**Hand-over note: covered robot arm for machine tending and spray cells**

The customer runs cells where dust, overspray and splashes ruin bare robots, and people work beside them. They want a six-axis collaborative arm with a protective cover and a hand-held teaching unit. We plan 3,000 a year.

What it must do:
- Carry 5 kg, with the load's centre up to 60 mm straight out from the flange.
- Work 800 mm out from the base axis, flange facing down, at bench height.
- Turn every axis at 150°/s or more and 300° either way; 140° is enough at the elbow.
- Repeat within ±0.05 mm.
- Measure a push of 50 N and a twist of 10 N m at the tool, on top of the load.
- Hold its pose when power fails. ISO 10218-1 applies.

What it must fit:
- A steel bench that may be drilled: 550 × 450 mm for the fixed base, teaching unit not counted.
- Existing pedestals: four M8 on a 132 mm circle, with two 8 mm pins on that circle, midway between bolts.
- Grippers to ISO 9409-1-50-4-M6, with an eight-pin M8 plug.
- Our control box: one cable with 48 V, earth and a serial pair, 570 W at peak.

Surroundings: IP54, 0 to 50 °C. Nothing may run outside the cover. The cover must be renewable with the arm in place, and must not hinder any axis.

Two people move it between cells, so it should stay under 32 kg complete.

The teaching unit needs a 12-inch-class touchscreen, a stop button, and a button that frees the arm for guiding by hand.

This is a premium product: uptime counts for more than price, but buyers do compare.

We have machining, sheet cutting, moulding, printing, electronics and assembly in house, and regular suppliers for castings, forgings, extrusions, rubber, springs, textiles, coatings and drive components.

**Design reasoning**

## What 5 kg at full stretch asks

I set 425 mm from shoulder to elbow and 392.2 mm from elbow to wrist 1. With the flange down, level with the plate under the arm, wrist 1 stands 62.9 mm below the shoulder axis. The flange then reaches √(817.2² − 62.9²) + 99.7 = 914 mm along the arm, and 924 mm from the base axis with the 133.3 mm side offset.

The worst hold is a level arm with the wrist tilted so that the load lies farthest out. The load's lever is 817.2 + √(99.7² + 159.6²) = 1,005 mm, so the load alone asks 5 × 9.81 × 1.005 = 49 N m. Link weights bring the shoulder to about 111 N m, an estimate to be confirmed by weighing.

| Axis | Worst hold | Controller's peak |
|---|---|---|
| Base | none, it is vertical | 150 N m |
| Shoulder | about 111 N m | 150 N m |
| Elbow | 28 N m from the load, about 47 in all | 150 N m |
| Wrist 1 | 9.2 N m from the load, about 10.9 in all | 28 N m |
| Wrist 2 | 7.8 N m from the load | 28 N m |
| Wrist 3 | none, the load lies on its axis | 28 N m |

## Choices that shape the arm

| Question | Chosen | Rejected, and why |
|---|---|---|
| Drive sizes | one large, one small, three of each | Large everywhere: the gears alone add 3 × 1.3 kg at 0.82 m or more, or 31 N m. The shoulder would hold 142 of its 150 N m. |
| Gear | hollow strain wave, 100:1 | Planetary: one arc minute of play is 924 × 0.00029 = 0.27 mm at the flange. |
| Brake | sprung pin in a star wheel | Disc brake with the same lining and spring: its coil must pull off 130 N of clamping; the pin's lifts a light spring. The arm's drop, counted in the check against the brief, overturns this choice. |
| Cover | sections parted at each joint | One long sleeve: 300° of turn drags 0.833 × π × 118 = 309 mm of cloth round a large joint. |

## Inside one joint

Each housing is a T: the output at one end, a cap at the other, a port at the side. The large barrel is Ø118, the small one Ø78. Gear and motor share one axis, so no belt is needed.

The large motor gives 1.4 N m continuously. Holding 111 N m asks 111 / 100 = 1.11 N m. The 150 N m peak takes 13.3 A: 13.3 × 0.15 × 100 × 0.75 efficiency = 150 N m. The small motor gives 0.5 × 100 × 0.64 = 32 N m against 28.

The reducers are the tighter limit. The large one is rated 67 N m for full life, 108 as a mean and 157 for repeated peaks; the small one 7.8, 11 and 28. Full stretch is therefore a part-time pose, and the controller must limit its duty; the winding thermistors guard only the motors. Crossed rollers inside the reducer carry the tipping load.

The star wheel sits between a friction washer and a wave spring, and in the large joints it slips at 1.56 N m. That is 156 N m at the output: above the 111 to be held, and just at the gear's 157 for repeated peaks. The spring is squeezed by 4 mm, so a 0.3 mm error in its stack changes the torque by only 7.5%. That can still raise the slip to 168 N m, over the gear's 157. This stays open: the brake still to be chosen must slip below 157 N m at its strongest.

One encoder ring reads the rotor. Another reads the output through a tube that runs back through gear and motor.

## Wires through turning joints

That tube also shields the wires. Lined, it leaves Ø19 in the large joints and Ø9 in the small ones. A twisted power pair, a twisted data pair and an earth core run from board to board. They are held on both sides of each joint, so the free length takes the twist and the plugs take none. Plugs pass the tubes one behind the other, so each harness can be tested before fitting.

Power wires and their plugs shrink toward the tool: AWG18 to the elbow, then a 5 A fuse, AWG20 to wrist 1 and AWG22 beyond.

## Links and their connections

The upper tube is Ø86 with a 3 mm wall. At its turned ends (Ø85.2 over Ø80), 150 N m gives 150,000 / 13,500 = 11 MPa. Stiffness matters more: the same moment over 288 mm bends it by 0.05°. The forearm tube is Ø75 with a 2.5 mm wall.

Links and drives join by a spigot in a socket, held by ten M4 or eight M3 radial screws at uneven angles, so it fits one way. A rubber band covers the screws. At a moving joint it also presses a slit acetal ring across the gap.

## Feeling a push at the tool

The flange hangs on a six-axis sensor alone, across a 1 mm gap filled with soft foam. Load in motion (75 N), foam (40 N) and the wanted 50 N make 165 of its 200 N. The load's centre is 77 mm from the sensor's middle, so load and a sideways push there give 125 × 0.077 = 9.6 N m. With the wanted 10 that is 19.6 of its 20 N m.

## A cover that stays put while the arm turns

Nine fabric sections each ride on one link. At five joints a grooved ring grips the rubber band. One section's elastic lies fast in the first groove; the next section's hoop turns in the second with 0.25 mm of play. At the tool, a hoop runs in a groove of the housing. Hook-and-loop tape closes every section.

## Pieces and how they are made

| Pieces | Material | Process and what it asks |
|---|---|---|
| Housings, foot, forearm corner | aluminium A380 | Die casting, justified by 9,000 housings of each size a year. Draft, and 0.5 mm left where seats are machined. |
| Tubes, flares, sleeves, extension, tool housing and flange, end shields, cable tubes | aluminium 6061-T6 | Turned; round forms with drilled patterns |
| Output flanges, rotor carriers | aluminium 7075-T6 | Turned |
| Plate | aluminium 6061-T6 | Laser cut, edges milled, holes machined |
| Caps, pendant shells | PC-ABS | Injection moulded, drafted |
| Jacket rings | PP | Injection moulded, slit to spring open |
| Sliding rings, hoops | acetal (POM) | Strip, cut and rolled |
| Star wheels | steel C45 | Blanked |
| Brake pins | alloy steel 42CrMo4 | Headed, hardened, ground |
| Brake springs | stainless steel 304 | Coiled |
| Seal bands | rubber NBR | Moulded |
| Cap gaskets, tool seal, screen tape | foam | Die cut |
| Circuit boards | FR4 | Reflow soldered |
| Jacket panels | fabric | Cut flat, sewn |

Reducers, motors, bearings, solenoids, encoder rings, the force sensor, touchscreen, buttons, connectors and the pendant's wall bracket are bought.

## The teaching unit

Two shells with 2.5 mm walls hold a 12.1-inch touchscreen. The stop button's two contacts run through the cord to the control box, which cuts the 48 V; the springs then drop the brake pins. The hand-guiding button lies sunk in the back.

## Building and servicing it

1. Bond the stator into its housing. Fit the gear, with the rotor on it, from the output end.
2. Fit the output flange and cable tube.
3. From the cap end add bearing, end shield, brake, encoder rings and board.
4. Join the arm from the foot upward, thread and tie the harnesses, close the caps.
5. Wrap on the cover.

With the cover open, three screws release a cap. The board lies under it, and encoders and brake under the board.

## Check against the brief

| Target | Verdict |
|---|---|
| 5 kg, centre 60 mm out | Met for part duty. Missed for an endless hold at full stretch: 111 N m exceeds the gear's 108 N m mean. |
| 800 mm reach | Met, 924 mm |
| 150°/s | Set to 180°/s, but not shown: at 0.15 N m/A the motor's back-voltage is about 314 × 0.15 = 47 of the 48 V, and 39 V at 150°/s. The winding must be checked for this, and changed if too little is left; then to be tested under load |
| 300°, elbow 140° | Met by the drives: 360°, elbow 160° before the arm meets itself. On its plate or a bench the shoulder has less, since the arm would strike them: missed there, and the customer must be asked if that will do |
| ±0.05 mm | To be tested |
| 50 N and 10 N m | Force within the sensor's span. Twist too close to call at 19.6 of 20 N m: the load in motion has to be worked out, and a stronger sensor fitted if it asks more; accuracy to be tested |
| Holds when power fails | The brake slips at 156 N m against 111 to be held. Each joint first drops by up to 90° / 100 = 0.9° until a spoke meets the pin: 15 mm at the flange from the shoulder alone, about 26 with elbow and wrist 1. It drops somewhat more while the clutch slips; to be tested. By that sum the pose is missed, and a hand under the tool can be pinched. Each joint needs a brake that grips at any angle, such as the disc brake I rejected; the room, heat, weight and stray field of its stronger coil have to be worked out, since the encoder rings beside it are magnetic |
| ISO 10218-1 | To be assessed. It asks for a three-position enabling device on the teaching unit, which has none: add one, or prove that safety-rated limits can replace it |
| Bench area | Met, 478 × 385 mm |
| Pedestals, gripper flange and plug | Met: four M8 holes and two 8 mm pin seats on 132 mm, four M6 on 50 mm, eight-pin M8 socket |
| One cable, 570 W | One cable to the arm: met; the teaching unit has its own cord to the box. One joint at 150 N m and 180°/s puts out 471 W and takes at least 471 / 0.75 = 628 W, so the controller must ration power; to be tested. |
| IP54, 0 to 50 °C | To be tested |
| Cover | Opens on the arm, nothing runs outside; wear and drag to be tested |
| 32 kg | Met by estimate with the pin brakes, 28.5 kg. Stronger brakes may add 3.5 kg at most; to be weighed |
| Teaching unit | Met: 12.1-inch touchscreen, stop and hand-guiding buttons |
| 3,000 a year, price | Processes suit the volume; not costed. Uptime isn't shown: the life of gears and twisting wires has to be worked out for the customer's duty |

Weak spots: no axis has a hard stop, so the controller's limits must keep the arm off plate and pendant. The pendant overhangs the plate when laid on it. A hand reaching there for the stop button could be crushed, so those limits must be safety-rated, and the pendant hangs outside the arm's reach. Their margin has to cover the arm's stopping path, which depends on the brake still to be chosen. For the pendant a steel wall bracket goes in the box, one for each cell, to be screwed up at least 1.5 m from the base axis, where nobody has to step between it and the arm to take the pendant. With the wrist tilted the flange gets 0.97 m out, which leaves 0.53 m for gripper, part and hand; longer ones ask for more. The pendant lies on the plate, as drawn, only while the arm is switched off. Wrist 1 holds about 10.9 N m against a mean limit of 11, so a load centred farther out must be lighter. The arm's own weight is 1.7 N m of that, a guess to which stronger brakes add; if weighing puts the sum over 11, the controller must limit this joint's duty too.

The model that follows still has the pin brakes, no wall bracket and no enabling device, and the safety-rated limits have yet to be written. I won't release the arm until all four are settled.

design.py (build123d, millimetres) builds the pieces and their assembly, and ends with product, the parts list, where each made piece names the folder of its shop programs. Its other words: bodies: what moves as one, the first standing still; joins: how the copies of a body hold; joints: a tree, each at 0 in the pose drawn; holds_by: the pair that keeps a setting, or hand, or load; stops: copies that meet at the end of a range; couples: gears, screws, belts and cables; springs: their two ends; order: each copy with the way it comes from, and how far; show: about six seconds of the product at work; stands: false if it is held, hung or bolted down; mounted: what a wall, door or bench holds; part_of: the larger machine; yearly: how many are made in a year; spec: the ratings, loads, sizes and flows of such a product; drives: what moves each axis; tools: tool points with their payload; unit: two parts of one bought reducer or screw; harnesses: wires and cables with their ends, holds and runs, cut to length; tolerances: datums, sizes and fits that matter, by piece. Part 1 of 4:

FILE: design.py
import functools
import math
import pathlib
import random
import tempfile

from build123d import *


# ---------------------------------------------------------------- skeleton
PLATE_T, BENCH_SCREW = 12, 20
SINK = 0.15  # countersunk heads lie so far under the surface
PLATE_TOP = BENCH_SCREW + SINK  # heights count from the tips of the screws that go into the bench
SHOULDER_HEIGHT = 162.5
UPPER_ARM = 425
FOREARM = 392.2
FOREARM_SIDE = 7  # forearm tube beside the base axis
WRIST_SIDE = 133.3  # wrist 2 axis beside the base axis
FLANGE_REACH = 99.6  # wrist 2 axis to the tool face
LARGE_OUT, LARGE_PORT = 63.4, 74.4  # crossing of a housing's axes to its output gap, and to its side port
SMALL_OUT, SMALL_PORT = 46, 53.7  # together the wrist offset of 99.7
CORNER_PORT = LARGE_PORT - FOREARM_SIDE
EXTENSION = WRIST_SIDE - FOREARM_SIDE - SMALL_OUT - SMALL_PORT
LEAN, ELBOW_BEND, WRIST_1_TURN, WRIST_2_TURN, WRIST_3_TURN = 14, 81, 3, 2, -3
PENDANT_AT, PENDANT_TURN = (-253, -113), 24

# Each joint's frame: z toward its output, x toward its side port.
BASE = Location(Plane((0, 0, PLATE_TOP + SHOULDER_HEIGHT), x_dir=(0, -1, 0), z_dir=(0, 0, -1)))
SHOULDER = Location(Plane((0, -LARGE_PORT - LARGE_OUT, PLATE_TOP + SHOULDER_HEIGHT), x_dir=(0, 0, 1), z_dir=(0, 1, 0))) * Rot(0, 0, -LEAN)
ELBOW = SHOULDER * Pos(UPPER_ARM, 0, 0) * Rot(0, 0, 180)
CORNER = ELBOW * Pos(0, 0, LARGE_OUT + CORNER_PORT) * Rot(0, 0, 180 - ELBOW_BEND) * Rot(180, 0, 0)  # x along the forearm, z toward the elbow
WRIST_1 = CORNER * Pos(FOREARM, 0, 0) * Rot(0, 0, 180)
WRIST_2 = WRIST_1 * Pos(0, 0, WRIST_SIDE - FOREARM_SIDE) * Rot(0, 0, 180 + WRIST_1_TURN) * Rot(0, 90, 0)
WRIST_3 = WRIST_2 * Pos(0, 0, SMALL_OUT + SMALL_PORT) * Rot(0, 0, 180 - WRIST_2_TURN) * Rot(0, 90, 0)
TOOL = WRIST_3 * Rot(0, 0, 180 + WRIST_3_TURN)
PENDANT = Pos(*PENDANT_AT, PLATE_TOP) * Rot(0, 0, PENDANT_TURN)


# ---------------------------------------------------------------- joint sizes, in the joint's frame
class Large:
    """Base, shoulder and elbow."""
    name, r, out, port = "Large", 59, LARGE_OUT, LARGE_PORT
    neck, spigot = 57.8, 54.5  # outside and inside of a socket
    ring_m, ring_length, ring_angles = 4, 10, (24, 54, 90, 126, 162)  # radial screws to each side; uneven, so a spigot fits one way
    seat, flange_r, flange_t, gear_r, gear_depth, gear_rise, gear_tail = 48, 55, 9, 45, 27.5, 21, 33.5  # strain wave unit 25
    gear_m, gear_count, gear_circle, gear_screw = 4, 12, 51, 16
    output_r, output_circle, output_t, output_screw = 38, 28.5, 6, 12
    shaft_r, shaft_bore, input_r, input_circle, input_m = 17.5, 14.5, 21, 17.75, 3
    stator_r, gap_r, rotor_bore, stack, overhang, stator_rim, stack_top = 42.5, 31.5, 25.5, 13, 5.5, 2.2, 11.5  # motor 85 x 13
    web, pilot_floor, pilot_top, sleeve_r, sleeve_end, back_r, window = (13, 17.5), 20, 24, 45.5, -12, 56.2, (-44, 12, 30)
    shield_r, shield_circle, shield_m = 54, 50, 3
    bearing, tube_bearing = (22.5, 29, 7), (12.5, 21, 9)  # inner radius, outer radius, width
    tube_bore, star_r, spoke_w, post_circle, board_r = 10, 32, 5, 48.5, 54
    motor_code, output_code = (1.5, 64, 32.5), (2, 32, 22.25)  # encoder rings: pole width, pole pairs of the master track, outer radius
    clutch_r, clutch_force, clutch_strip = 27, 130, 0.6  # newtons; the star wheel slips at 1.56 N m, where holding takes 1.11
    motor_shim, output_shim = (35, 45), (25, 35)  # DIN 988
    rim_z, rim_slope, top_z, top_slope, cap_round, cap_post = -50, 0.2, -65, 0.12, 9, 35


class Small:
    """The three wrists."""
    name, r, out, port = "Small", 39, SMALL_OUT, SMALL_PORT
    neck, spigot = 37.9, 35
    ring_m, ring_length, ring_angles = 3, 8, (30, 67.5, 112.5, 157.5)
    seat, flange_r, flange_t, gear_r, gear_depth, gear_rise, gear_tail = 33.5, 35, 7, 27, 26, 19, 32.5  # strain wave unit 14
    gear_m, gear_count, gear_circle, gear_screw = 3, 8, 32, 12
    output_r, output_circle, output_t, output_screw = 22.5, 17, 4, 8
    shaft_r, shaft_bore, input_r, input_circle, input_m = 9, 7, 13.5, 9.5, 2.5
    stator_r, gap_r, rotor_bore, stack, overhang, stator_rim, stack_top = 30, 21.5, 16.5, 10, 4.5, 1.8, -0.5  # motor 60 x 10
    web, pilot_floor, pilot_top, sleeve_r, sleeve_end, back_r, window = (-4, -1), 5.5, 11, 32, -20, 36.6, (-31, 4, 18)
    shield_r, shield_circle, shield_m = 35.5, 32.7, 2.5
    bearing, tube_bearing = (15, 21, 7), (6, 12, 6)
    tube_bore, star_r, spoke_w, post_circle, board_r = 5, 19.5, 3, 32, 35
    motor_code, output_code = (2, 32, 22.25), (1.28, 32, 14.5)
    clutch_r, clutch_force, clutch_strip = 19, 30, 0.25  # newtons; the star wheel slips at 0.25 N m, where holding takes 0.11
    motor_shim, output_shim = (22, 30), (12, 18)  # DIN 988
    rim_z, rim_slope, top_z, top_slope, cap_round, cap_post = -35, 0.18, -58, 0, 7, 28


SLIP, BOND, PRESS, SPIGOT_PLAY = 0.015, 0.025, 0.005, 0.05  # a side: sliding fit, glue line, bearing seat, spigot in its socket
LEAD_IN = 0.4
STOCK = 0.5  # left on castings where they are machined
DRAFT = math.tan(math.radians(1.5))
RING_BACK, COLLAR_T, BAND_W = 6, 1.5, 13  # screws behind a socket's mouth; a spigot's collar; the rubber band
PITCH = {2: 0.4, 2.5: 0.45, 3: 0.5, 4: 0.7, 6: 1, 8: 1.25}
CLEAR = {2.5: 2.9, 3: 3.4, 4: 4.5, 8: 9}
BAND_GRIP = 0.8  # the rubber band is stretched so far, a side
RIM_GAP, SEAL_LAND = 0.5, 3  # between a spigot's collar and the housing; the machined land on the housing's rim
SLIDE_T, SLIDE_W, SLIDE_PLAY, SLIDE_SLIT = 0.5, 4.6, 0.05, 2  # the sliding ring, which lies across that gap
FOAM_T, FOAM_FITTED = 1.5, 1  # flat foam seals, free and squeezed

# The deck is the end shield's outer face; heights and angles of brake, encoders and board count from it
SHIELD_T, SHIELD_PILOT = 4.5, 2.5
CAP_ANGLES, POST_ANGLES, SHIELD_ANGLES, DOWEL_ANGLES, BRAKE_ANGLE, LEAD_ANGLE = (60, 180, 300), (75, 195, 315), (90, 210, 330), (44, 224), 120, 240
POST, POST_STUD, BOARD_T, BOARD_HOLE = 14, 4, 1.6, 2.7
BOARD_PIN, CLOCK_PIN, PRESS_PIN = (2.5, 20), (3, 8), 0.02  # dowels that locate a board and that clock a flange; how much smaller a dowel's seat is
CLOCK_REACH = CLOCK_PIN[1] / 2  # a flange's pin stands so far out of its face
CLOCK_SLOT = (3.6, CLOCK_PIN[0] + 2 * SLIP)  # it lies along the radius, so that the pilot alone centres the flange
LEAD_HOLE, LEAD_SLOT, LEAD_NOTCH = 7, 5, (8, 8.5)  # keyhole in the end shield; width and depth of the notch for the stator's lead boss
WASHER_T, STAR_T, STAR_SPOKES, SPOKE_FLANK = 1, 1.5, 4, 27
WAVES, WAVE_W, WAVE_T, WAVE_FREE = 3, 3.3, 2, 6  # the clutch's spring is squeezed by 4, so the 0.3 that its stack may stray changes the torque by 7.5%
CLIP_Z, CLIP_T, CLIP_GROOVE = WASHER_T + STAR_T + WAVE_T, 1, (1.1, 0.5)  # the retaining ring behind the wave spring; width and depth of its groove
TUBE_BEARING_TOP, HUB_Z, CARRIER_TOP, DISC_Z, TUBE_TOP = 5, 6.3, 9.1, 10.7, 15
READ_HEAD_T, AIR_GAP = 0.9, 0.5
RING_TOP = POST - READ_HEAD_T - AIR_GAP
# Each ring's seat is gauged from the tops of the board's standoffs, and its shim is picked in steps of 0.1: the air gap then holds within 0.12.
MOTOR_SHIM, OUTPUT_SHIM, SHIM_STEP = 0.5, 1, 0.1
HUB_UNDER = 0.007  # a side: the rings' bores are N6, and their seats as much over size as a bearing's
LINER_T, LINER_L, LINER_LIP, LINER_GRIP = 0.5, 6, 0.8, 0.1  # the last is a liner's oversize in the tube's drilled bore, a side
PIN_STEM, PIN_HEAD, PIN_TAIL, PIN_HEAD_TOP, PIN_BUSH, BRAKE_STROKE = 4, 11, 2.4, 6.5, 6, 3.5  # lifted, the head clears the spokes by 1
SOLENOID_D, SOLENOID_L, SOLENOID_FEET, SOLENOID_PEGS, PEG_D = 11, 14, ((0.8, -9.7), (0.8, 9.7)), ((5, -9.7), (5, 9.7)), 2
SOLENOID_OHMS = 16
SPRING_D, SPRING_WIRE, SPRING_COILS, SPRING_FITTED, SPRING_FREE = 5.3, 0.4, 8, 9, 13.7  # 0.29 N on the dropped pin, 1.1 N on the lifted one
CAP_WALL, CAP_LIP, GASKET_T, GASKET_SQUEEZE, WELL_D, SEAL_WASHER_T = 2, 1.2, 3, 1, 7, 0.5
CAP_DRAFT = math.tan(math.radians(2))


def deck_z(s):
    return s.sleeve_end - SHIELD_T


def deck(s):
    return Pos(0, 0, deck_z(s)) * Rot(180, 0, 0)


def pin_circle(s):
    return s.stator_r - 4.5


def lead_circle(s):
    return s.stator_r + 0.1


def brake_place(s):
    return Rot(0, 0, BRAKE_ANGLE) * Pos(pin_circle(s), 0, 0)


def on_posts(s, angles):
    return [polar(s.post_circle, angle) for angle in angles]


def output_face(s):
    return s.seat + s.gear_rise


def spigot_length(s):
    return output_face(s) + s.output_t - s.out


def rim_bore(s):
    return s.neck - 1.6


def land_r(s):
    return s.neck - SLIDE_T - SLIDE_PLAY


def rim_end(s):
    return s.out - COLLAR_T - RIM_GAP


def polar(r, angle):
    return r * math.cos(math.radians(angle)), r * math.sin(math.radians(angle))


def circle_of(r, count, start=0):
    return [polar(r, start + 360 * k / count) for k in range(count)]


def ring_places(s, r, z):
    """Where the radial screws of a socket on the z axis stand, each with its z outward."""
    return [Rot(0, 0, side * angle) * Pos(r, 0, z) * Rot(0, 90, 0) for angle in s.ring_angles for side in (1, -1)]


def port_mouth(x):
    """The mouth of a side port: z points into the socket."""
    return Location(Plane((x, 0, 0), x_dir=(0, 0, 1), z_dir=(-1, 0, 0)))


def broken(points):
    """A closed outline in which a corner (r, z, size) is chamfered."""
    out = []
    for before, point, after in zip([points[-1], *points], points, [*points[1:], points[0]]):
        ends = (before, after) if len(point) > 2 else ()
        out += [tuple(p + (q - p) * point[2] / math.dist(point[:2], end[:2]) for p, q in zip(point[:2], end)) for end in ends] or [point]
    return out


def half_section(points):
    """The face that is revolved about z."""
    return Face(Wire.make_polygon([(r, 0, z) for r, z in broken(points)]))


def turned(points):
    with BuildPart() as part:
        revolve(half_section(points), Axis.Z)
    return part.part


def ring(inner, outer, low, high):
    return turned([(inner, low), (outer, low), (outer, high), (inner, high)])


def tap_drill(m):
    return round(m - PITCH[m], 2 if m < 3 else 1)


def drill_depth(m, depth):
    return depth + 2 * PITCH[m]


def blind_thread(m, depth):
    """A tapped hole below z = 0, with the drilled end under it."""
    r, end = tap_drill(m) / 2, drill_depth(m, depth)
    return half_section([(0, 0.3), (m / 2, 0.3), (m / 2, -depth), (r, -depth), (r, -end), (0, -end - 0.6 * r)])


def reamed_hole(d, depth):
    """A blind pin hole below z = 0, with the drilled end under it."""
    return half_section([(0, 0), (d / 2, 0), (d / 2, -depth), (d / 2 - 0.1, -depth - 0.6), (0, -depth - 0.6 - 0.3 * (d - 0.2))])


def sunk_hole(m, depth):
    """A countersunk hole below z = 0, for ISO 10642."""
    top = 1.12 * m + SINK
    return half_section([(0, 0.3), (top + 0.3, 0.3), (CLEAR[m] / 2, CLEAR[m] / 2 - top), (CLEAR[m] / 2, -depth), (0, -depth)])


def holes(section, places):
    tool = Solid.revolve(section, 360, Axis.Z)
    return [place * tool for place in places]


def ring_thread(s):
    return s.ring_length - (s.neck - s.spigot) + 2 * PITCH[s.ring_m]


def socket_holes(s, mouth):
    return holes(sunk_hole(s.ring_m, s.neck - s.spigot + 0.5), [mouth * p for p in ring_places(s, s.neck, RING_BACK)])


def spigot_holes(s, z):
    return holes(blind_thread(s.ring_m, ring_thread(s)), ring_places(s, s.spigot, z + RING_BACK))


def slant(z, slope):
    """A plane across the cap end, lower toward the side port; its normal points to the output."""
    return Plane((0, 0, z), x_dir=(1, 0, -slope), z_dir=(slope, 0, 1))


# ---------------------------------------------------------------- joint housing: a die casting with three cores
CORE_END = 110


def rib(circle, m, reach, height):
    """A screw boss that is tied to the wall: its top lies on z = 0, and it widens downward."""
    width = m + 3.6 + 2 * DRAFT * height
    with BuildPart() as boss:
        with BuildSketch(Plane.XY.offset(-height)):
            with Locations(((circle + reach) / 2, 0)):
                SlotCenterToCenter(reach - circle, width)
        extrude(amount=height, taper=1.5)
    return boss.part


def winding_room(s):
    return s.stator_r - s.stator_rim + 0.8


@functools.cache
def gear_core(s):
    mouth, top, pilot = rim_bore(s) - 0.3, rim_end(s), s.gear_r - 0.3
    boss, hub = rib(s.gear_circle, s.gear_m, s.r, s.seat + STOCK - s.web[1]), max(s.gear_r + 3, s.sleeve_r - 0.4)
    with BuildPart() as core:
        revolve(half_section([(0, s.pilot_floor), (pilot - DRAFT * (s.pilot_top - s.pilot_floor), s.pilot_floor), (pilot, s.pilot_top),
                              (hub, s.pilot_top), (hub + DRAFT * (s.pilot_top - s.web[1]), s.web[1]),
                              (mouth - DRAFT * (top - s.web[1]), s.web[1]), (mouth, top), (mouth + DRAFT, top + 1), (0, top + 1)]), Axis.Z)
        with Locations((0, 0, s.seat + STOCK)):
            with PolarLocations(0, s.gear_count, 180 / s.gear_count):
                add(boss, mode=Mode.SUBTRACT)
    return core.part


@functools.cache
def motor_core(s):
    far, end, shoulder, lean = s.rim_z - s.rim_slope * s.r - 1, s.sleeve_end - STOCK, s.stack_top - STOCK, DRAFT * 0.7
    bore, room = s.stator_r - 0.25, winding_room(s)
    boss = rib(s.stator_r, s.shield_m, s.r, s.web[0] - end + 1)
    with BuildPart() as core:
        revolve(half_section([(0, far), (s.back_r, far), (s.back_r - lean * (s.web[0] - far), s.web[0]),
                              (s.sleeve_r + lean * (s.web[0] - end), s.web[0]), (s.sleeve_r, end), (0, end)]), Axis.Z)
        with Locations(*[Pos(0, 0, end) * Rot(180, 0, 0) * Rot(0, 0, angle) for angle in SHIELD_ANGLES]):
            add(boss, mode=Mode.SUBTRACT)
        revolve(half_section([(0, end), (bore, end), (bore - lean * (shoulder - end), shoulder), (room, shoulder),
                              (room - DRAFT * (s.pilot_floor - shoulder), s.pilot_floor), (0, s.pilot_floor)]), Axis.Z)
    return core.part


@functools.cache
def port_core(s):
    """It hollows the side port down to the barrel, and opens the window that the wires take to the board."""
    low, high, width = s.window
    length = s.port + STOCK - math.sqrt((s.r - 0.5) ** 2 - (s.spigot - 3.2) ** 2)
    with BuildPart() as core:
        with Locations(port_mouth(s.port + STOCK)):
            Cone(s.spigot - 0.3, s.spigot - 0.3 - DRAFT * length, length, align=(Align.CENTER, Align.CENTER, Align.MIN))
        Cylinder(s.r - 0.5, 4 * s.r, rotation=(0, 0, 180), mode=Mode.SUBTRACT)
        with BuildSketch(Plane(port_mouth(s.r + 1))):
            with Locations(((low + high) / 2, 0)):
                RectangleRounded(high - low, width, 5)
        extrude(amount=s.r + 1 - s.sleeve_r - 1, taper=2)
        add(motor_core(s), mode=Mode.SUBTRACT)
        add(gear_core(s), mode=Mode.SUBTRACT)
    return core.part


@functools.cache
def housing_skin(s):
    """Barrel and side port with their blend, running on past their ends."""
    with BuildPart() as skin:
        Cylinder(s.r, 2 * CORE_END, rotation=(0, 0, 180))
        with BuildSketch(Plane(port_mouth(CORE_END))):
            Circle(s.neck)
        extrude(amount=CORE_END)
        fillet(skin.edges().filter_by(GeomType.BSPLINE), 3)
    return skin.part


def gear_holes(s):
    return circle_of(s.gear_circle, s.gear_count, 180 / s.gear_count)


def gear_thread(s):
    return s.gear_screw - s.flange_t + 1.5


def shield_holes(s):
    return [polar(s.shield_circle, -angle) for angle in SHIELD_ANGLES]


SHIELD_SCREW, SHIELD_THREAD = 10, 7


def socket_depth(s):
    return spigot_length(s) + 0.6


def socket(s, mouth):
    """What is cut from a casting to make a socket: its face, bore and lead-in."""
    return mouth * turned([(0, -2), (s.r + 2, -2), (s.r + 2, 0), (s.spigot, 0, LEAD_IN), (s.spigot, socket_depth(s)), (0, socket_depth(s))])


def waist_r(s):
    """The narrowest bore, which both ends of the housing are machined true to."""
    return min(winding_room(s) + 0.2, s.gear_r)


def housing(s):
    skin, cores, port = housing_skin(s), [gear_core(s), motor_core(s), port_core(s)], socket(s, port_mouth(s.port))
    with BuildPart() as part:
        add(skin)
        split(bisect_by=slant(s.rim_z, s.rim_slope))
        split(bisect_by=Plane.XY.offset(rim_end(s)), keep=Keep.BOTTOM)
        split(bisect_by=Plane.YZ.offset(s.port), keep=Keep.BOTTOM)
        for core in cores:
            add(core, mode=Mode.SUBTRACT)
        add(port, mode=Mode.SUBTRACT)
        revolve(half_section([(0, s.out), (rim_bore(s), s.out), (rim_bore(s), s.seat), (s.gear_r, s.seat), (s.gear_r, s.pilot_floor), (0, s.pilot_floor)]), Axis.Z, mode=Mode.SUBTRACT)
        revolve(half_section([(0, s.stack_top), (s.stator_r + BOND, s.stack_top), (s.stator_r + BOND, s.sleeve_end, LEAD_IN), (s.shield_r + 0.4, s.sleeve_end),
                              (s.shield_r + 0.4, s.sleeve_end - 2), (0, s.sleeve_end - 2)]), Axis.Z, mode=Mode.SUBTRACT)
        revolve(half_section([(0, s.pilot_floor), (waist_r(s), s.pilot_floor), (waist_r(s), s.stack_top), (0, s.stack_top)]), Axis.Z, mode=Mode.SUBTRACT)
        revolve(half_section([(land_r(s), s.out), (land_r(s), rim_end(s) - SEAL_LAND), (s.r + 5, rim_end(s) - SEAL_LAND), (s.r + 5, s.out)]), Axis.Z, mode=Mode.SUBTRACT)
        with Locations((*polar(lead_circle(s), -LEAD_ANGLE), s.sleeve_end)):
            Cylinder(LEAD_NOTCH[0] / 2, 2 * LEAD_NOTCH[1], mode=Mode.SUBTRACT)
        add(holes(blind_thread(s.gear_m, gear_thread(s)), [Pos(*p, s.seat) for p in gear_holes(s)]), mode=Mode.SUBTRACT)
        add(holes(blind_thread(s.shield_m, SHIELD_THREAD), [Pos(*p, s.sleeve_end) * Rot(180, 0, 0) for p in shield_holes(s)]), mode=Mode.SUBTRACT)
        add(socket_holes(s, port_mouth(s.port)), mode=Mode.SUBTRACT)
    return part.part


# ---------------------------------------------------------------- cap and seals
def cap_face(s):
    """The plane in which the cap bears on its gasket."""
    return slant(s.rim_z, s.rim_slope).offset(GASKET_SQUEEZE - GASKET_T)


def cap_seat(s):
    return deck_z(s) - s.cap_post


def cap_screws(s):
    return [polar(s.post_circle, -angle) for angle in CAP_ANGLES]


def cap_wall(s, r):
    """A drafted round, r at the middle of the rim."""
    return half_section([(0, s.rim_z + 30), (r + 30 * CAP_DRAFT, s.rim_z + 30), (r - 40 * CAP_DRAFT, s.rim_z - 40), (0, s.rim_z - 40)])


def cap_bosses(s):
    """Each bears with its whole end on a post, which sets the gasket's squeeze."""
    seat, boss = cap_seat(s), WELL_D / 2 + 1.3
    return holes(half_section([(CLEAR[3] / 2, seat), (boss, seat), (boss + 30 * DRAFT, seat - 30), (0, seat - 30), (0, seat - CAP_WALL), (CLEAR[3] / 2, seat - CAP_WALL)]),
                 [Pos(*p) for p in cap_screws(s)])


@functools.cache
def cap_outside(s):
    with BuildPart() as past_lip:
        with BuildSketch(cap_face(s).offset(CAP_LIP + GASKET_T)):
            Circle(2 * s.r)
        extrude(amount=2 * s.r)
        add(cap_bosses(s), mode=Mode.SUBTRACT)
    with BuildPart() as brim:
        revolve(cap_wall(s, s.r + 2.1), Axis.Z)
        split(bisect_by=cap_face(s).offset(-CAP_WALL))
    with BuildPart() as crown:
        revolve(cap_wall(s, s.r - 0.3), Axis.Z)
        split(bisect_by=slant(s.top_z, s.top_slope))
        fillet(crown.faces().sort_by(Axis.Z)[0].edges(), s.cap_round)
        add(brim.part)
        add(past_lip.part, mode=Mode.SUBTRACT)
        floor = cap_seat(s) - CAP_WALL
        add(holes(half_section([(0, floor), (WELL_D / 2, floor), (WELL_D / 2 + 30 * DRAFT, floor - 30), (0, floor - 30)]), [Pos(*p) for p in cap_screws(s)]), mode=Mode.SUBTRACT)
    return crown.part


@functools.cache
def cap_room(s):
    with BuildPart() as rebate:
        revolve(cap_wall(s, s.r + 0.7), Axis.Z)
        split(bisect_by=cap_face(s))
    with BuildPart() as room:
        revolve(cap_wall(s, s.r - 0.3 - CAP_WALL), Axis.Z)
        split(bisect_by=slant(s.top_z + CAP_WALL, s.top_slope))
        fillet(room.faces().sort_by(Axis.Z)[0].edges(), s.cap_round - CAP_WALL)
        add(rebate.part)
        add(cap_bosses(s), mode=Mode.SUBTRACT)
    return room.part


def cap(s):
    outside, room = cap_outside(s), cap_room(s)
    with BuildPart() as part:
        add(outside)
        add(room, mode=Mode.SUBTRACT)
    return part.part


def gasket_axes(s):
    """Half axes of the gasket's outer and inner edge."""
    return [(r * math.hypot(1, s.rim_slope), r) for r in (s.r, s.r - 3.2)]


def cap_gasket(s):
    outer, inner = gasket_axes(s)
    with BuildPart() as part:
        with BuildSketch():
            Ellipse(*outer)
            Ellipse(*inner, mode=Mode.SUBTRACT)
        extrude(amount=GASKET_T)
    return part.part


def seal_band(s):
    """Stretched over a socket's screws and over the sliding ring, which it presses down on both sides of the gap; z = 0 is the socket's mouth."""
    return ring(s.neck - BAND_GRIP, s.r + 0.1, -SLIDE_W, BAND_W - COLLAR_T)


SLIDE_Z = (SLIDE_W - COLLAR_T - RIM_GAP - SEAL_LAND) / 2  # its edge, in front of the socket's mouth


def open_ring(outer, thickness, width, top, slit):
    with BuildPart() as part:
        with BuildSketch(Plane.XY.offset(top)):
            Circle(outer)
            Circle(outer - thickness, mode=Mode.SUBTRACT)
            with Locations((-outer, 0)):
                Rectangle(4, slit, mode=Mode.SUBTRACT)
        extrude(amount=-width)
    return part.part


def sliding_ring(s):
    """A rolled strip between the socket's mouth and the housing's shoulder; it is slit, so that it follows wear and can grow when warm."""
    return open_ring(s.neck, SLIDE_T, SLIDE_W, SLIDE_Z, SLIDE_SLIT)


# ---------------------------------------------------------------- turned pieces of a joint
def tube_r(s):
    return s.tube_bearing[0] + 0.5


def output_flange_profile(s):
    face, back, skirt, bore = output_face(s), s.out - COLLAR_T, s.gear_r + 1, tube_r(s)
    top = face + s.output_t
    return [(skirt, back), (s.neck - SLIDE_T, back), (s.neck - SLIDE_T, s.out), (s.spigot - SPIGOT_PLAY, s.out), (s.spigot - SPIGOT_PLAY, top, 0.8), (bore, top, LEAD_IN),
            (bore, face), (s.output_r + SLIP, face), (s.output_r + SLIP, face - 3.3, LEAD_IN), (skirt, face - 3.3)]


def output_holes(s):
    return circle_of(s.output_circle, s.gear_count, 180 / s.gear_count)


def output_flange(s):
    """Its clocking pin is pressed in while it lies on an anvil, so that no press force passes the gear's bearing."""
    with BuildPart() as part:
        revolve(half_section(output_flange_profile(s)), Axis.Z)
        with Locations(*[(*p, output_face(s) + s.output_t) for p in output_holes(s)]):
            Hole(CLEAR[s.gear_m] / 2, s.output_t)
        with Locations((s.output_circle, 0, output_face(s) + s.output_t)):
            Hole((CLOCK_PIN[0] - PRESS_PIN) / 2, s.output_t)
        add(spigot_holes(s, s.out), mode=Mode.SUBTRACT)
    return part.part


def tube_bearing_z(s):
    """Where the tube's bearing meets its shoulder."""
    return deck_z(s) - TUBE_BEARING_TOP + s.tube_bearing[2]


def cable_tube_profile(s):
    top, end, r, seat = output_face(s) + s.output_t, deck_z(s) - TUBE_TOP, tube_r(s) - BOND, s.tube_bearing[0] + PRESS
    return [(s.tube_bore, end, 0.3), (seat, end, 0.3), (seat, tube_bearing_z(s)), (r, tube_bearing_z(s)), (r, top), (tube_r(s) + 1.5, top), (tube_r(s) + 1.5, top + 1), (s.tube_bore, top + 1, 0.5)]


def cable_tube(s):
    """Its collar stands on an anvil while its bearing and the output's encoder ring are pressed on."""
    return turned(cable_tube_profile(s))


CARRIER_FLOOR, CARRIER_SCREW = 4, 8


def rotor_carrier_profile(s):
    face, end, cup = s.seat - s.gear_tail, deck_z(s) - CARRIER_TOP, s.tube_bearing[1] + SLIP
    journal, seat, shoulder = s.bearing[0] + PRESS, s.rotor_bore - SLIP, deck_z(s) + s.bearing[2]
    return [(cup, end, 0.3), (journal, end, LEAD_IN), (journal, shoulder), (seat, shoulder, 0.3), (seat, s.stack_top + 2), (s.rotor_bore + 2, s.stack_top + 2), (s.rotor_bore + 2, face + 3.5, 0.3),
            (s.input_r + SLIP, face + 3.5, LEAD_IN), (s.input_r + SLIP, face), (s.shaft_bore, face), (s.shaft_bore, face - CARRIER_FLOOR), (cup, face - CARRIER_FLOOR)]


def clip_groove(s):
    """Floor radius of the retaining ring's groove, and the z of its two flanks."""
    flank = deck_z(s) - CLIP_Z - CLIP_T
    return s.bearing[0] - CLIP_GROOVE[1], flank, flank + CLIP_GROOVE[0]


def rotor_carrier(s):
    floor, low, high = clip_groove(s)
    with BuildPart() as part:
        revolve(half_section(rotor_carrier_profile(s)), Axis.Z)
        revolve(half_section([(floor, low), (floor + 1, low), (floor + 1, high), (floor, high)]), Axis.Z, mode=Mode.SUBTRACT)
        with Locations(*[(*p, s.seat - s.gear_tail) for p in circle_of(s.input_circle, 6)]):
            Hole(CLEAR[s.input_m] / 2, CARRIER_FLOOR)
    return part.part


def end_shield_profile(s):
    back = -SHIELD_T - SHIELD_PILOT
    return [(s.bearing[1] + SLIP, back, LEAD_IN), (s.stator_r, back, LEAD_IN), (s.stator_r, -SHIELD_T), (s.shield_r, -SHIELD_T), (s.shield_r, 0, 0.3), (s.bearing[1] + SLIP, 0, LEAD_IN)]


def end_shield_holes(s):
    """Place, diameter and kind of each hole through the end shield."""
    feet, pegs = ([tuple((brake_place(s) * Pos(*p)).position)[:2] for p in points] for points in (SOLENOID_FEET, SOLENOID_PEGS))
    return [*[(polar(s.shield_circle, a), CLEAR[s.shield_m], "drill") for a in SHIELD_ANGLES],
            *[(p, 3, "tap") for p in on_posts(s, CAP_ANGLES)], *[(p, 2.5, "tap") for p in feet + on_posts(s, POST_ANGLES)],
            *[(p, BOARD_PIN[0] - PRESS_PIN, "ream") for p in on_posts(s, DOWEL_ANGLES)], *[(p, PEG_D, "ream") for p in pegs],
            (polar(pin_circle(s), BRAKE_ANGLE), PIN_BUSH - PRESS_PIN, "ream")]


def end_shield(s):
    """The rotor's bearing floats in it. The motor's leads, with their plugs on, slip sideways into the keyhole."""
    with BuildPart() as part:
        revolve(half_section(end_shield_profile(s)), Axis.Z)
        for place, d, _ in end_shield_holes(s):
            with Locations(place):
                Hole(d / 2)
        with PolarLocations(lead_circle(s), 1, LEAD_ANGLE):
            Hole(LEAD_HOLE / 2)
            Box(s.shield_r, LEAD_SLOT, 4 * SHIELD_T, align=(Align.MIN, Align.CENTER, Align.CENTER), mode=Mode.SUBTRACT)
    return part.part


def spoke_r(s):
    """The spokes just clear the pin's stem, and its head reaches 3 in between them."""
    return pin_circle(s) - PIN_STEM / 2 - 0.5


def star_outline(s):
    """The flanks slope like a sprocket's, so that the pin's round head meets them below their corners."""
    with BuildSketch() as outline:
        with PolarLocations(spoke_r(s), STAR_SPOKES):
            Trapezoid(s.spoke_w + 10 * math.tan(math.radians(SPOKE_FLANK)), 5, 90 - SPOKE_FLANK, rotation=-90, align=(Align.CENTER, Align.MAX))
        Circle(s.star_r)
        fillet(outline.vertices().sort_by(SortBy.DISTANCE)[:2 * STAR_SPOKES], 2)
        fillet(outline.vertices().sort_by(SortBy.DISTANCE)[-2 * STAR_SPOKES:], 0.6)
    return outline.sketch


def star_bore(s):
    return 2 * s.bearing[0] + 0.2


def star_wheel(s):
    outline = star_outline(s)
    with BuildPart() as part:
        extrude(outline, STAR_T)
        Hole(star_bore(s) / 2)
    return part.part


PIN_R, PIN_FOOT = PIN_STEM / 2 - 0.02, -5
BRAKE_PIN = [(0, PIN_FOOT), (PIN_R, PIN_FOOT, 0.3), (PIN_R, BRAKE_STROKE, 0.25), (PIN_HEAD / 2, BRAKE_STROKE, 0.2), (PIN_HEAD / 2, PIN_HEAD_TOP, 0.2),
             (PIN_STEM / 2, PIN_HEAD_TOP), (PIN_STEM / 2, POST), (PIN_TAIL / 2, POST), (PIN_TAIL / 2, POST + 4, 0.3), (0, POST + 4)]


def make_brake_pin():
    """Drawn lifted by its solenoid; without power its head drops between the star wheel's spokes. Its neck is as thick as the plunger, and guides the spring."""
    return turned(BRAKE_PIN)


def make_brake_bush():
    back = -SHIELD_T - SHIELD_PILOT
    return turned([(PIN_STEM / 2, back), (PIN_BUSH / 2, back, 0.3), (PIN_BUSH / 2, 0), (PIN_STEM / 2, 0, 0.3)])


def make_brake_spring():
    return ring(SPRING_D / 2 - SPRING_WIRE, SPRING_D / 2, 0, SPRING_FITTED)


# ---------------------------------------------------------------- bought pieces of a joint
def gear_case(s):
    """The unit's outer sizes and mounting, without its teeth, rollers and seals"""
    low, top, bore = -s.gear_depth, s.gear_rise - 4, s.shaft_r + 0.05
    with BuildPart() as part:
        revolve(half_section([(bore, low), (s.gear_r - SLIP, low, 0.8), (s.gear_r - SLIP, 0), (s.flange_r, 0), (s.flange_r, s.flange_t), (s.gear_r, s.flange_t), (s.gear_r, top, 0.8),
                              (s.output_r + 0.05, top), (s.output_r + 0.05, 2), (bore, 2)]), Axis.Z)
        with Locations(*gear_holes(s)):
            Hole(CLEAR[s.gear_m] / 2)
    return part.part


def gear_output(s):
    """The unit is ordered with a slot in its face, into which the flange's clocking pin slides."""
    with BuildPart() as part:
        revolve(half_section([(s.shaft_r + 0.45, 2.1), (s.output_r, 2.1, 0.5), (s.output_r, s.gear_rise, 0.5), (s.shaft_r + 0.45, s.gear_rise)]), Axis.Z)
        with Locations(*[(*p, s.gear_rise) for p in output_holes(s)]):
            Hole(s.gear_m / 2, 2 * s.gear_m)
        with BuildSketch(Plane.XY.offset(s.gear_rise)):
            with Locations((s.output_circle, 0)):
                SlotOverall(*CLOCK_SLOT)
        extrude(amount=-CLOCK_REACH - 0.5, mode=Mode.SUBTRACT)
        chamfer(part.edges(Select.LAST).group_by(Axis.Z)[-1], LEAD_IN)
    return part.part


def wave_generator(s):
    low, step, top = -s.gear_tail, -s.gear_depth - 0.4, s.gear_rise - 1
    with BuildPart() as part:
        revolve(half_section([(s.shaft_bore, low), (s.input_r, low, 0.5), (s.input_r, step), (s.shaft_r, step), (s.shaft_r, top, 0.5), (s.shaft_bore, top)]), Axis.Z)
        with Locations(*[(*p, low) for p in circle_of(s.input_circle, 6)]):
            Cylinder(s.input_m / 2, 10, mode=Mode.SUBTRACT)
    return part.part


def stator(s):
    """Lamination stack from z = 0 down, with eighteen coils and the potted boss that its leads leave."""
    inner, outer = s.gap_r + 1.3, s.stator_r - s.stator_rim
    with BuildPart() as part:
        revolve(half_section([(inner, -s.stack - s.overhang, 1.4), (outer, -s.stack - s.overhang, 1.4), (outer, s.overhang, 1.4), (inner, s.overhang, 1.4)]), Axis.Z)
        with PolarLocations(inner, 18):
            Box(s.stator_r, 1, 4 * s.stack, mode=Mode.SUBTRACT)
        revolve(half_section([(s.gap_r, -s.stack), (s.stator_r, -s.stack), (s.stator_r, 0), (s.gap_r, 0)]), Axis.Z)
        with Locations((*polar(lead_circle(s), -LEAD_ANGLE), -s.stack - s.overhang)):
            Cylinder(LEAD_NOTCH[0] / 2 - 0.3, 3, align=(Align.CENTER, Align.CENTER, Align.MIN))
    return part.part


def rotor(s):
    """A steel ring with twenty magnets."""
    with BuildPart() as part:
        with BuildSketch(Plane.XY.offset(2)):
            Circle(s.gap_r - 0.6)
            Circle(s.rotor_bore, mode=Mode.SUBTRACT)
            with PolarLocations(s.gap_r - 0.6, 20):
                Rectangle(4, 0.5, mode=Mode.SUBTRACT)
        extrude(amount=-s.stack - 4)
    return part.part


def raceway(land, width):
    """The groove in which the balls hold the two rings together"""
    return [(land, 0.3 * width), (land - 0.7, width / 2), (land, 0.7 * width)]


def inner_race(size):
    bore, outer, width = size
    land = bore + 0.4 * (outer - bore)
    return turned([(bore, 0, 0.3), (land, 0), *raceway(land, width), (land, width), (bore, width, 0.3)])


def outer_race(size):
    """With the balls and shields, which lie below the faces."""
    bore, outer, width = size
    inner, land = bore + 0.4 * (outer - bore) + 0.05, bore + 0.75 * (outer - bore)
    return turned([(inner, 0.4), (land, 0.4), (land, 0), (outer, 0, 0.3), (outer, width, 0.3), (land, width), (land, width - 0.4), (inner, width - 0.4), *raceway(inner, width)[::-1]])


def friction_washer(s):
    return ring(s.bearing[0] + 0.1, s.clutch_r, 0, WASHER_T)


def wave_spring(s):
    """One turn of flat wire with three waves and a gap, as it is squeezed."""
    rise = (WAVE_T - s.clutch_strip) / 2 + 0.04
    with BuildPart() as part:
        for angle in range(5, 360, 5):
            with BuildSketch(Plane.XZ.rotated((0, 0, angle))):
                with Locations((s.bearing[0] + 0.2 + WAVE_W / 2, WAVE_T / 2 + rise * math.sin(math.radians(WAVES * angle)))):
                    Rectangle(WAVE_W, s.clutch_strip)
        loft()
    return part.part


def retaining_ring(s):
    """A spiral ring of two turns, which has no lugs to unbalance the rotor. Drawn closed"""
    return ring(clip_groove(s)[0], s.bearing[0] + 3, CLIP_Z, CLIP_Z + CLIP_T)


TRACK_PITCH = {1.28: 3.6, 1.5: 3.6, 2: 4}  # from the master track in to the nonius track, by pole width


def head_circle(code):
    """A read head stands midway between the two tracks of its ring."""
    pole, pairs, _ = code
    return pairs * pole / math.pi - TRACK_PITCH[pole] / 2


def motor_encoder_ring(s):
    """Its hub is pressed on until the lip meets the shim on the carrier's end; a puller takes it under the disc."""
    bore, hub, lip, inner, outer, stop = s.bearing[0] - HUB_UNDER, s.bearing[0] + 2.5, s.tube_bearing[1] - 0.5, s.output_code[2] + 0.5, s.motor_code[2], CARRIER_TOP + MOTOR_SHIM
    return turned([(bore, HUB_Z, 0.2), (hub, HUB_Z), (hub, DISC_Z), (outer, DISC_Z), (outer, RING_TOP), (inner, RING_TOP), (inner, DISC_Z - 0.4), (lip, DISC_Z - 0.4), (lip, stop), (bore, stop)])


def output_encoder_ring(s):
    """Its hub is pressed on the cable tube, up to the shim on the bearing."""
    bore, hub, outer, stop = s.tube_bearing[0] - HUB_UNDER, s.tube_bearing[0] + 2, s.output_code[2], TUBE_BEARING_TOP + OUTPUT_SHIM
    return turned([(bore, stop, 0.2), (hub, stop), (hub, DISC_Z), (outer, DISC_Z), (outer, RING_TOP), (bore, RING_TOP)])


def shim(size, thickness):
    bore, outer = size
    return ring(bore / 2 + 0.05, outer / 2 - 0.1, 0, thickness)


def tube_liner(s):
    """A slippery lip at each mouth of the cable tube, which is z = 0."""
    r, bore = s.tube_bore + LINER_GRIP, s.tube_bore - LINER_T
    return turned([(bore, -LINER_L), (r, -LINER_L, 0.2), (r, 0), (r + 1, 0), (r + 1, LINER_LIP), (bore, LINER_LIP, 0.6)])


def make_brake_solenoid():
    """A tubular pull solenoid with a pocket for the spring. Its bridge stands outside the spokes, on two pegs."""
    with BuildPart() as part:
        with BuildSketch(Plane.YZ.offset(-2)):
            Polygon((0, POST), (4, POST), (4, 9), (6, 7), (6, 0), (12.5, 0), (12.5, 2), (7, 2), (7, 7.4), (5, 9.4), (5, POST + 1), (0, POST + 1), align=None)
            mirror(about=Plane.YZ)
        extrude(amount=8.8)
        with BuildSketch(Plane.XY.offset(POST)):
            Circle(SOLENOID_D / 2)
        extrude(amount=SOLENOID_L)
        pocket, seat, bore = SPRING_D / 2 + 0.15, PIN_HEAD_TOP + SPRING_FITTED, PIN_STEM / 2 + 0.15
        revolve(half_section([(0, POST), (pocket, POST), (pocket, seat), (bore, seat), (bore, POST + 10), (0, POST + 10)]), Axis.Z, mode=Mode.SUBTRACT)
        with Locations(*SOLENOID_FEET):
            Hole(CLEAR[2.5] / 2)
        with Locations(*SOLENOID_PEGS):
            Cylinder(PEG_D / 2 - 0.03, 2, align=(Align.CENTER, Align.CENTER, Align.MAX))
    return part.part


def make_solenoid_plunger():
    bore = PIN_TAIL / 2 + 0.04
    return turned([(bore, POST), (PIN_STEM / 2, POST), (PIN_STEM / 2, POST + 10), (0, POST + 10), (0, POST + 4), (bore, POST + 4)])


def make_lead_bush():
    """It opens at a slit to go round the motor's wires, and keeps them off the star wheel; a collar and a barb hold it. The slit is drawn shut"""
    r, back = LEAD_HOLE / 2, -SHIELD_T - SHIELD_PILOT
    return turned([(r - 0.4, back - 1), (r - 0.1, back - 1), (r + 0.3, back), (r, back), (r, 0), (r + 0.5, 0), (r + 0.5, 0.5), (r, 0.5), (r, HUB_Z), (r - 0.4, HUB_Z)])


def make_sealing_washer():
    return ring(1.55, 3, 0, SEAL_WASHER_T)


def standoff(m, length):
    with BuildPart() as part:
        with BuildSketch():
            RegularPolygon((m + 2.5) / 2, 6, major_radius=False, rotation=30)
        extrude(amount=length)
        Cylinder(m / 2, POST_STUD, align=(Align.CENTER, Align.CENTER, Align.MAX))
        with Locations((0, 0, length)):
            Hole(m / 2, 7)
    return part.part


def dowel(d, length):
    return turned([(0, 0), (d / 2, 0, 0.1 * d), (d / 2, length, 0.1 * d), (0, length)])


def screw(profile, key, top):
    with BuildPart() as part:
        revolve(half_section(profile), Axis.Z)
        with BuildSketch(Plane.XY.offset(top)):
            RegularPolygon(key / 2, 6, major_radius=False)
        extrude(amount=-0.55 * key, mode=Mode.SUBTRACT)
    return part.part


def cap_screw(m, length):
    head, key = {2.5: (4.5, 2), 3: (5.5, 2.5), 4: (7, 3), 8: (13, 6)}[m]
    return screw([(0, -length), (m / 2, -length, 0.12 * m), (m / 2, 0), (head / 2, 0), (head / 2, m, 0.1 * m), (0, m)], key, m)


def sunk_screw(m, length):
    return screw([(0, -length), (m / 2, -length, 0.1 * m), (m / 2, -0.62 * m), (1.12 * m, 0), (0, 0)], {3: 2, 4: 2.5, 8: 5}[m], 0)


def button_screw(m, length):
    return screw([(0, -length), (m / 2, -length, 0.12 * m), (m / 2, 0), (0.95 * m, 0), (0.87 * m, 0.22 * m), (0.45 * m, 0.55 * m), (0, 0.55 * m)], 2, 0.55 * m)


# ---------------------------------------------------------------- plate and foot
PLATE_X, PLATE_Y = (-358, 120), (-200, 185)
PLATE_CORNERS = (100, 45, 45, 10)  # radii, from the corner under the pendant, anticlockwise
PLATE_BREAK = 0.5  # chamfer of the cut edge, on both faces
PLATE_SCREWS = [*[(x, side * y) for x, y in ((97, 130), (-30, 129), (46, 75)) for side in (-1, 1)], *[(30, edge - math.copysign(13, edge)) for edge in PLATE_Y]]
FOOT = Pos(0, 0, PLATE_TOP) * Rot(0, 0, 65)  # its x points to the socket, which is behind the arm
FOOT_R, FOOT_H, FOOT_WALL, FOOT_RIM, FOOT_NECK, FOOT_PAD = 74.5, SHOULDER_HEIGHT - LARGE_OUT, 5, 22, 76, 7
FOOT_CIRCLE, FOOT_HOLE, FOOT_PIN, PIN_DEPTH, POCKET_R = 66, 8.5, 8, 8, 9
PIN_SLOT = 10  # the second pin seat is a slot
FOOT_BOLTS, FOOT_PINS = circle_of(FOOT_CIRCLE, 4, 45), circle_of(FOOT_CIRCLE, 2, 90)
BULKHEAD, BULKHEAD_HOLE = (66, 70), 20
INLET = Pos(FOOT_R - 1.5, 0, 12) * Rot(0, 90, 0)  # spot face of the base socket, M16 x 1.5
INLET_FACE, INLET_PAD = 22, 20  # diameter of that face; radius of the pad behind it, which carries the thread
FOOT_MOUTH = Pos(0, 0, FOOT_H) * Rot(180, 0, 0)
# Two bosses under the bulkhead, masked when the foot is coated: one for the earth that comes in, one for the earth that goes up the arm
EARTH_M, EARTH_SCREW, EARTH_THREAD, EARTH_BOSS = 4, 6, 7.2, (4.5, 7)
EARTH_SEATS = [Rot(0, 0, angle) * Pos(32, 0, BULKHEAD[0] - EARTH_BOSS[1]) * Rot(180, 0, 0) for angle in (70, -70)]


def plate_corners():
    (left, right), (near, far) = PLATE_X, PLATE_Y
    return list(zip(((left, near), (right, near), (right, far), (left, far)), PLATE_CORNERS))


def on_plate(points):
    return [tuple((FOOT * Pos(*p)).position)[:2] for p in points]


def make_plate():
    with BuildPart() as part:
        with BuildSketch() as outline:
            Polygon(*[corner for corner, _ in plate_corners()], align=None)
            for corner, radius in plate_corners():
                fillet(outline.vertices().sort_by_distance((*corner, 0))[0], radius)
        extrude(amount=PLATE_T)
        chamfer(part.edges().filter_by(Plane.XY), PLATE_BREAK)
        with Locations(*on_plate(FOOT_BOLTS)):  # M8
            Hole(4)
        with Locations(*on_plate(FOOT_PINS)):
            Hole((FOOT_PIN - PRESS_PIN) / 2)
        add(holes(sunk_hole(8, PLATE_T), [Pos(*p, PLATE_T) for p in PLATE_SCREWS]), mode=Mode.SUBTRACT)
    return part.part


def bolt_pocket(radius, floor):
    """The scallop in which a foot bolt stands, open upward and outward."""
    with BuildPart() as pocket:
        with BuildSketch(Plane.XY.offset(FOOT_H)):
            with Locations((FOOT_CIRCLE + 15, 0)):
                SlotCenterToCenter(30, 2 * (radius + DRAFT / 1.5 * (FOOT_H - floor)))
        extrude(amount=floor - FOOT_H, taper=1)
    return pocket.part


@functools.cache
def foot_outside():
    neck, pocket, flute = Large.neck, bolt_pocket(POCKET_R - 2, FOOT_PAD), bolt_pocket(3.5, PIN_DEPTH + 6)
    with BuildPart() as body:
        revolve(half_section([(0, -STOCK), (FOOT_R, -STOCK), (FOOT_R - 0.5, FOOT_RIM), (neck + 1.3, FOOT_NECK), (neck + 1.1, FOOT_H - BAND_W), (0, FOOT_H - BAND_W)]), Axis.Z)
        with PolarLocations(0, 4, 45):
            add(pocket, mode=Mode.SUBTRACT)
        with PolarLocations(0, 2, 90):  # these keep the wall even over the pin seats
            add(flute, mode=Mode.SUBTRACT)
        revolve(half_section([(0, 0), (neck + 1.2, 0), (neck - 0.1, FOOT_H + STOCK), (0, FOOT_H + STOCK)]), Axis.Z)
    return body.part


@functools.cache
def foot_hollow():
    """Open below; the walls bulge inward round the bolt pockets, the pin seats and the socket."""
    inner = FOOT_R - FOOT_WALL
    with BuildPart() as room:
        revolve(half_section([(0, -STOCK), (inner, -STOCK), (inner - 0.6, FOOT_RIM), (Large.neck - 1, BULKHEAD[0]), (BULKHEAD_HOLE, BULKHEAD[0], 1), (BULKHEAD_HOLE - 0.3, BULKHEAD[1]), (0, BULKHEAD[1])]), Axis.Z)
        for places, radius in ((FOOT_BOLTS, POCKET_R + 2), (FOOT_PINS, FOOT_PIN / 2 + 2.5), ([(inner - 5 + INLET_PAD, 0)], INLET_PAD)):
            with Locations(*[(*p, -1) for p in places]):
                Cone(radius, radius + DRAFT * FOOT_H, FOOT_H, align=(Align.CENTER, Align.CENTER, Align.MIN), mode=Mode.SUBTRACT)
        with Locations(*EARTH_SEATS):
            Cone(EARTH_BOSS[0] + 0.3, *EARTH_BOSS, align=(Align.CENTER, Align.CENTER, Align.MAX), mode=Mode.SUBTRACT)
        with Locations(*[(*p, -STOCK) for p in FOOT_PINS]):  # cored ahead of the reamer
            Cone(FOOT_PIN / 2 - 0.4, FOOT_PIN / 2 - 0.8, PIN_DEPTH + 2.5, align=(Align.CENTER, Align.CENTER, Align.MIN))
        with Locations(*[(*p, -STOCK) for p in FOOT_BOLTS]):
            Cone(FOOT_HOLE / 2 - 0.4, FOOT_HOLE / 2 - 0.8, FOOT_PAD + STOCK, align=(Align.CENTER, Align.CENTER, Align.MIN))
    return room.part


@functools.cache
def foot_casting():
    outside, hollow, mouth = foot_outside(), foot_hollow(), Large.spigot - 0.3
    with BuildPart() as casting:
        add(outside)
        add(hollow, mode=Mode.SUBTRACT)
        revolve(half_section([(0, BULKHEAD[1]), (mouth - 1, BULKHEAD[1], 1.5), (mouth, FOOT_H + STOCK), (0, FOOT_H + STOCK)]), Axis.Z, mode=Mode.SUBTRACT)
    return casting.part

def make_foot():
    casting, top = foot_casting(), socket(Large, FOOT_MOUTH)
    with BuildPart() as part:
        add(casting)
        split(bisect_by=Plane.XY)
        add(top, mode=Mode.SUBTRACT)
        add(socket_holes(Large, FOOT_MOUTH), mode=Mode.SUBTRACT)
        add(holes(blind_thread(EARTH_M, EARTH_THREAD), EARTH_SEATS), mode=Mode.SUBTRACT)
        with Locations(*FOOT_BOLTS):
            Cylinder(FOOT_HOLE / 2, 2 * FOOT_PAD + 2, mode=Mode.SUBTRACT)
        with Locations(*FOOT_PINS):
            Cylinder(FOOT_PIN / 2 + SLIP, 2 * PIN_DEPTH, mode=Mode.SUBTRACT)
            Cylinder(FOOT_PIN / 2 - 0.1, 2 * PIN_DEPTH + 1.4, mode=Mode.SUBTRACT)
        with BuildSketch():
            with Locations(FOOT_PINS[1]):
                SlotOverall(PIN_SLOT, FOOT_PIN + 2 * SLIP, rotation=90)
        extrude(amount=PIN_DEPTH, mode=Mode.SUBTRACT)
        add(holes(half_section([(0, 3), (INLET_FACE / 2, 3), (INLET_FACE / 2, 0), (8, 0), (8, -11), (0, -11)]), [INLET]), mode=Mode.SUBTRACT)
    return part.part


def make_foot_grommet():
    """It shuts the bulkhead, and grips the wires. It is slit to go round them; the slit is drawn shut"""
    (low, high), r = BULKHEAD, BULKHEAD_HOLE
    return turned([(1.7, low), (4, low), (4, high), (r - 3, high), (r - 3, low - 2), (r, low - 2), (r + 2.5, low), (r + 0.2, low), (r + 0.2, high), (r + 3, high), (r + 3, high + 2), (1.7, high + 2)])


BASE_SOCKET, TOOL_SOCKET = (16, 9, 18, 12, 13), (8, 6.5, 10, 8, 9)  # M12 power and M8 connectors to IEC 61076-2
SOCKET_COLLAR = 2.5


def panel_socket(thread, depth, flats, nose, length, wall=0):
    """A round connector; z = 0 is the panel's face. Its collar lies on that, or behind a wall of the given thickness."""
    with BuildPart() as part:
        with BuildSketch(Plane.XY.offset(-wall)):
            RegularPolygon(flats / 2, 6, major_radius=False, rotation=30)
        extrude(amount=-SOCKET_COLLAR if wall else SOCKET_COLLAR)
        revolve(half_section([(0, -depth), (thread / 2, -depth, 0.4), (thread / 2, 1), (nose / 2, 2), (nose / 2, length, 0.5), (nose / 2 - 1, length), (nose / 2 - 1, 4), (0, 4)]), Axis.Z)
    return part.part


def make_socket_nut():
    thread, _, flats, *_ = TOOL_SOCKET
    with BuildPart() as part:
        with BuildSketch():
            RegularPolygon(flats / 2, 6, major_radius=False, rotation=30)
            Circle(thread / 2, mode=Mode.SUBTRACT)
        extrude(amount=SOCKET_COLLAR)
    return part.part


# ---------------------------------------------------------------- tubes and forearm corner
UPPER_TUBE_R, UPPER_WALL, UPPER_END = 43, 3, -6  # the tube ends so far from the port's mouth
UPPER_TUBE = UPPER_ARM - 2 * (LARGE_PORT + UPPER_END)
TUBE_BOND = 0.1  # a side; a jig holds both ends true while the epoxy sets
UPPER_SEAT, FORE_SEAT, FLARE_L = 42.6, 35.5, 17  # the tubes' ends are turned and bored to these radii
FORE_TUBE_R, CORNER_NOSE, SLEEVE_LAP, SLEEVE_BORE = 37.5, 73, 18, 29.5
FORE_TUBE = FOREARM - CORNER_NOSE - SMALL_PORT - 2 * COLLAR_T
TIE_MOUNT, MOUNT_IN = (12, 6, 3.5), 40  # the bus is tied to one of these so far inside each end of a tube
CORNER_MOUTH = Pos(0, 0, CORNER_PORT) * Rot(180, 0, 0)

# z = 0 is the mouth of the socket that each of these enters.
TUBE_FLARE = [(UPPER_SEAT + TUBE_BOND, -FLARE_L, LEAD_IN), (UPPER_TUBE_R + 2, -FLARE_L), (Large.neck, -5), (Large.neck, 0),
              (Large.spigot - SPIGOT_PLAY, 0), (Large.spigot - SPIGOT_PLAY, spigot_length(Large), 0.8), (UPPER_TUBE_R - UPPER_WALL, spigot_length(Large), 1),
              (UPPER_TUBE_R - UPPER_WALL, -UPPER_END), (UPPER_SEAT + TUBE_BOND, -UPPER_END)]
TUBE_SLEEVE = [(Small.spigot - 2.5, -COLLAR_T - SLEEVE_LAP, 1), (FORE_SEAT - TUBE_BOND, -COLLAR_T - SLEEVE_LAP, 0.8), (FORE_SEAT - TUBE_BOND, -COLLAR_T), (Small.neck, -COLLAR_T), (Small.neck, 0),
               (Small.spigot - SPIGOT_PLAY, 0), (Small.spigot - SPIGOT_PLAY, spigot_length(Small), 0.8), (SLEEVE_BORE, spigot_length(Small), 1), (SLEEVE_BORE, 1, 1), (Small.spigot - 2.5, 1)]
WRIST_EXTENSION = [(Small.spigot, -EXTENSION, LEAD_IN), (Small.neck, -EXTENSION), (Small.neck, BAND_W - 1 - EXTENSION), (Small.r, BAND_W - 1 - EXTENSION), (Small.r, -5),
                   (Small.neck, -5), (Small.neck, 0), *TUBE_SLEEVE[5:], (Small.spigot - 2.5, -4), (Small.spigot, -4)]
UPPER_LAP, FORE_LAP = FLARE_L - UPPER_END + 0.5, SLEEVE_LAP + 1
# One machined end of each tube, from its face to the raw wall
UPPER_TUBE_END = [(UPPER_SEAT - LEAD_IN, 0), (UPPER_SEAT, LEAD_IN), (UPPER_SEAT, UPPER_LAP), (UPPER_TUBE_R, UPPER_LAP + 1)]
FORE_TUBE_END = [(FORE_SEAT + LEAD_IN, 0), (FORE_SEAT, LEAD_IN), (FORE_SEAT, FORE_LAP), (Small.spigot, FORE_LAP + 1)]


def link_tube(end, raw_r, length):
    return turned([(raw_r, 0), *end, *[(r, length - z) for r, z in reversed(end)], (raw_r, length)])


def make_upper_tube():
    return link_tube(UPPER_TUBE_END, UPPER_TUBE_R - UPPER_WALL, UPPER_TUBE)


def make_forearm_tube():
    return link_tube(FORE_TUBE_END, FORE_TUBE_R, FORE_TUBE)


def make_tie_mount():
    length, width, height = TIE_MOUNT
    with BuildPart() as part:
        Box(length, width, 1, align=(Align.CENTER, Align.CENTER, Align.MIN))
        Box(7, TIE_BRIDGE, height, align=(Align.CENTER, Align.CENTER, Align.MIN))
        with Locations((0, 0, 1)):
            Box(TIE_SLOT[0], width, TIE_SLOT[1], align=(Align.CENTER, Align.CENTER, Align.MIN), mode=Mode.SUBTRACT)
    return part.part


def make_tube_flare():
    with BuildPart() as part:
        revolve(half_section(TUBE_FLARE), Axis.Z)
        add(spigot_holes(Large, 0), mode=Mode.SUBTRACT)
    return part.part


def thin_spigot(profile):
    """Its radial threads go right through."""
    with BuildPart() as part:
        revolve(half_section(profile), Axis.Z)
        with Locations(*ring_places(Small, Small.spigot, RING_BACK)):
            Hole(Small.ring_m / 2, Small.ring_length)
    return part.part


def make_tube_sleeve():
    return thin_spigot(TUBE_SLEEVE)


def make_wrist_extension():
    """Lengthens wrist 1, so that the three wrists share one housing"""
    body = thin_spigot(WRIST_EXTENSION)
    with BuildPart() as part:
        add(body)
        add(socket_holes(Small, Pos(0, 0, -EXTENSION)), mode=Mode.SUBTRACT)
    return part.part


def bell(r, depth, top, lean):
    """The corner's body about the elbow axis: a round of radius r at the elbow, which closes in a dome behind the forearm."""
    with BuildSketch(Plane.XZ) as outline:
        with BuildLine():
            Polyline((0, -depth), (0, top), (r + lean * (top - 50), top), (r, 50))
            Spline((r, 50), (r - 8, 5), (0.62 * r, 8 - depth), (0, -depth), tangents=((-lean, -1), (-1, 0)))
        make_face()
    with BuildPart() as body:
        revolve(outline.sketch.rotate(Axis.Z, 180), Axis.Z)
    return body.part


@functools.cache
def corner_skin():
    body = bell(Large.neck, 47, CORE_END, 0)
    with BuildPart() as skin:
        add(body)
        with BuildSketch(Plane(port_mouth(CORE_END))):
            Circle(Small.neck)
        extrude(amount=CORE_END)
        fillet([e for e in skin.edges().filter_by(GeomType.BSPLINE) if e.center().X > 0], 3)
    return skin.part


@functools.cache
def corner_cores():
    main = bell(Large.spigot - 0.8, 43.5, CORNER_PORT + STOCK, DRAFT)
    with BuildPart() as side:
        with Locations(port_mouth(CORNER_NOSE + STOCK)):
            Cone(Small.spigot - 0.3, Small.spigot - 0.3 - DRAFT * 60, 60, align=(Align.CENTER, Align.CENTER, Align.MIN))
        add(main, mode=Mode.SUBTRACT)
    return main, side.part
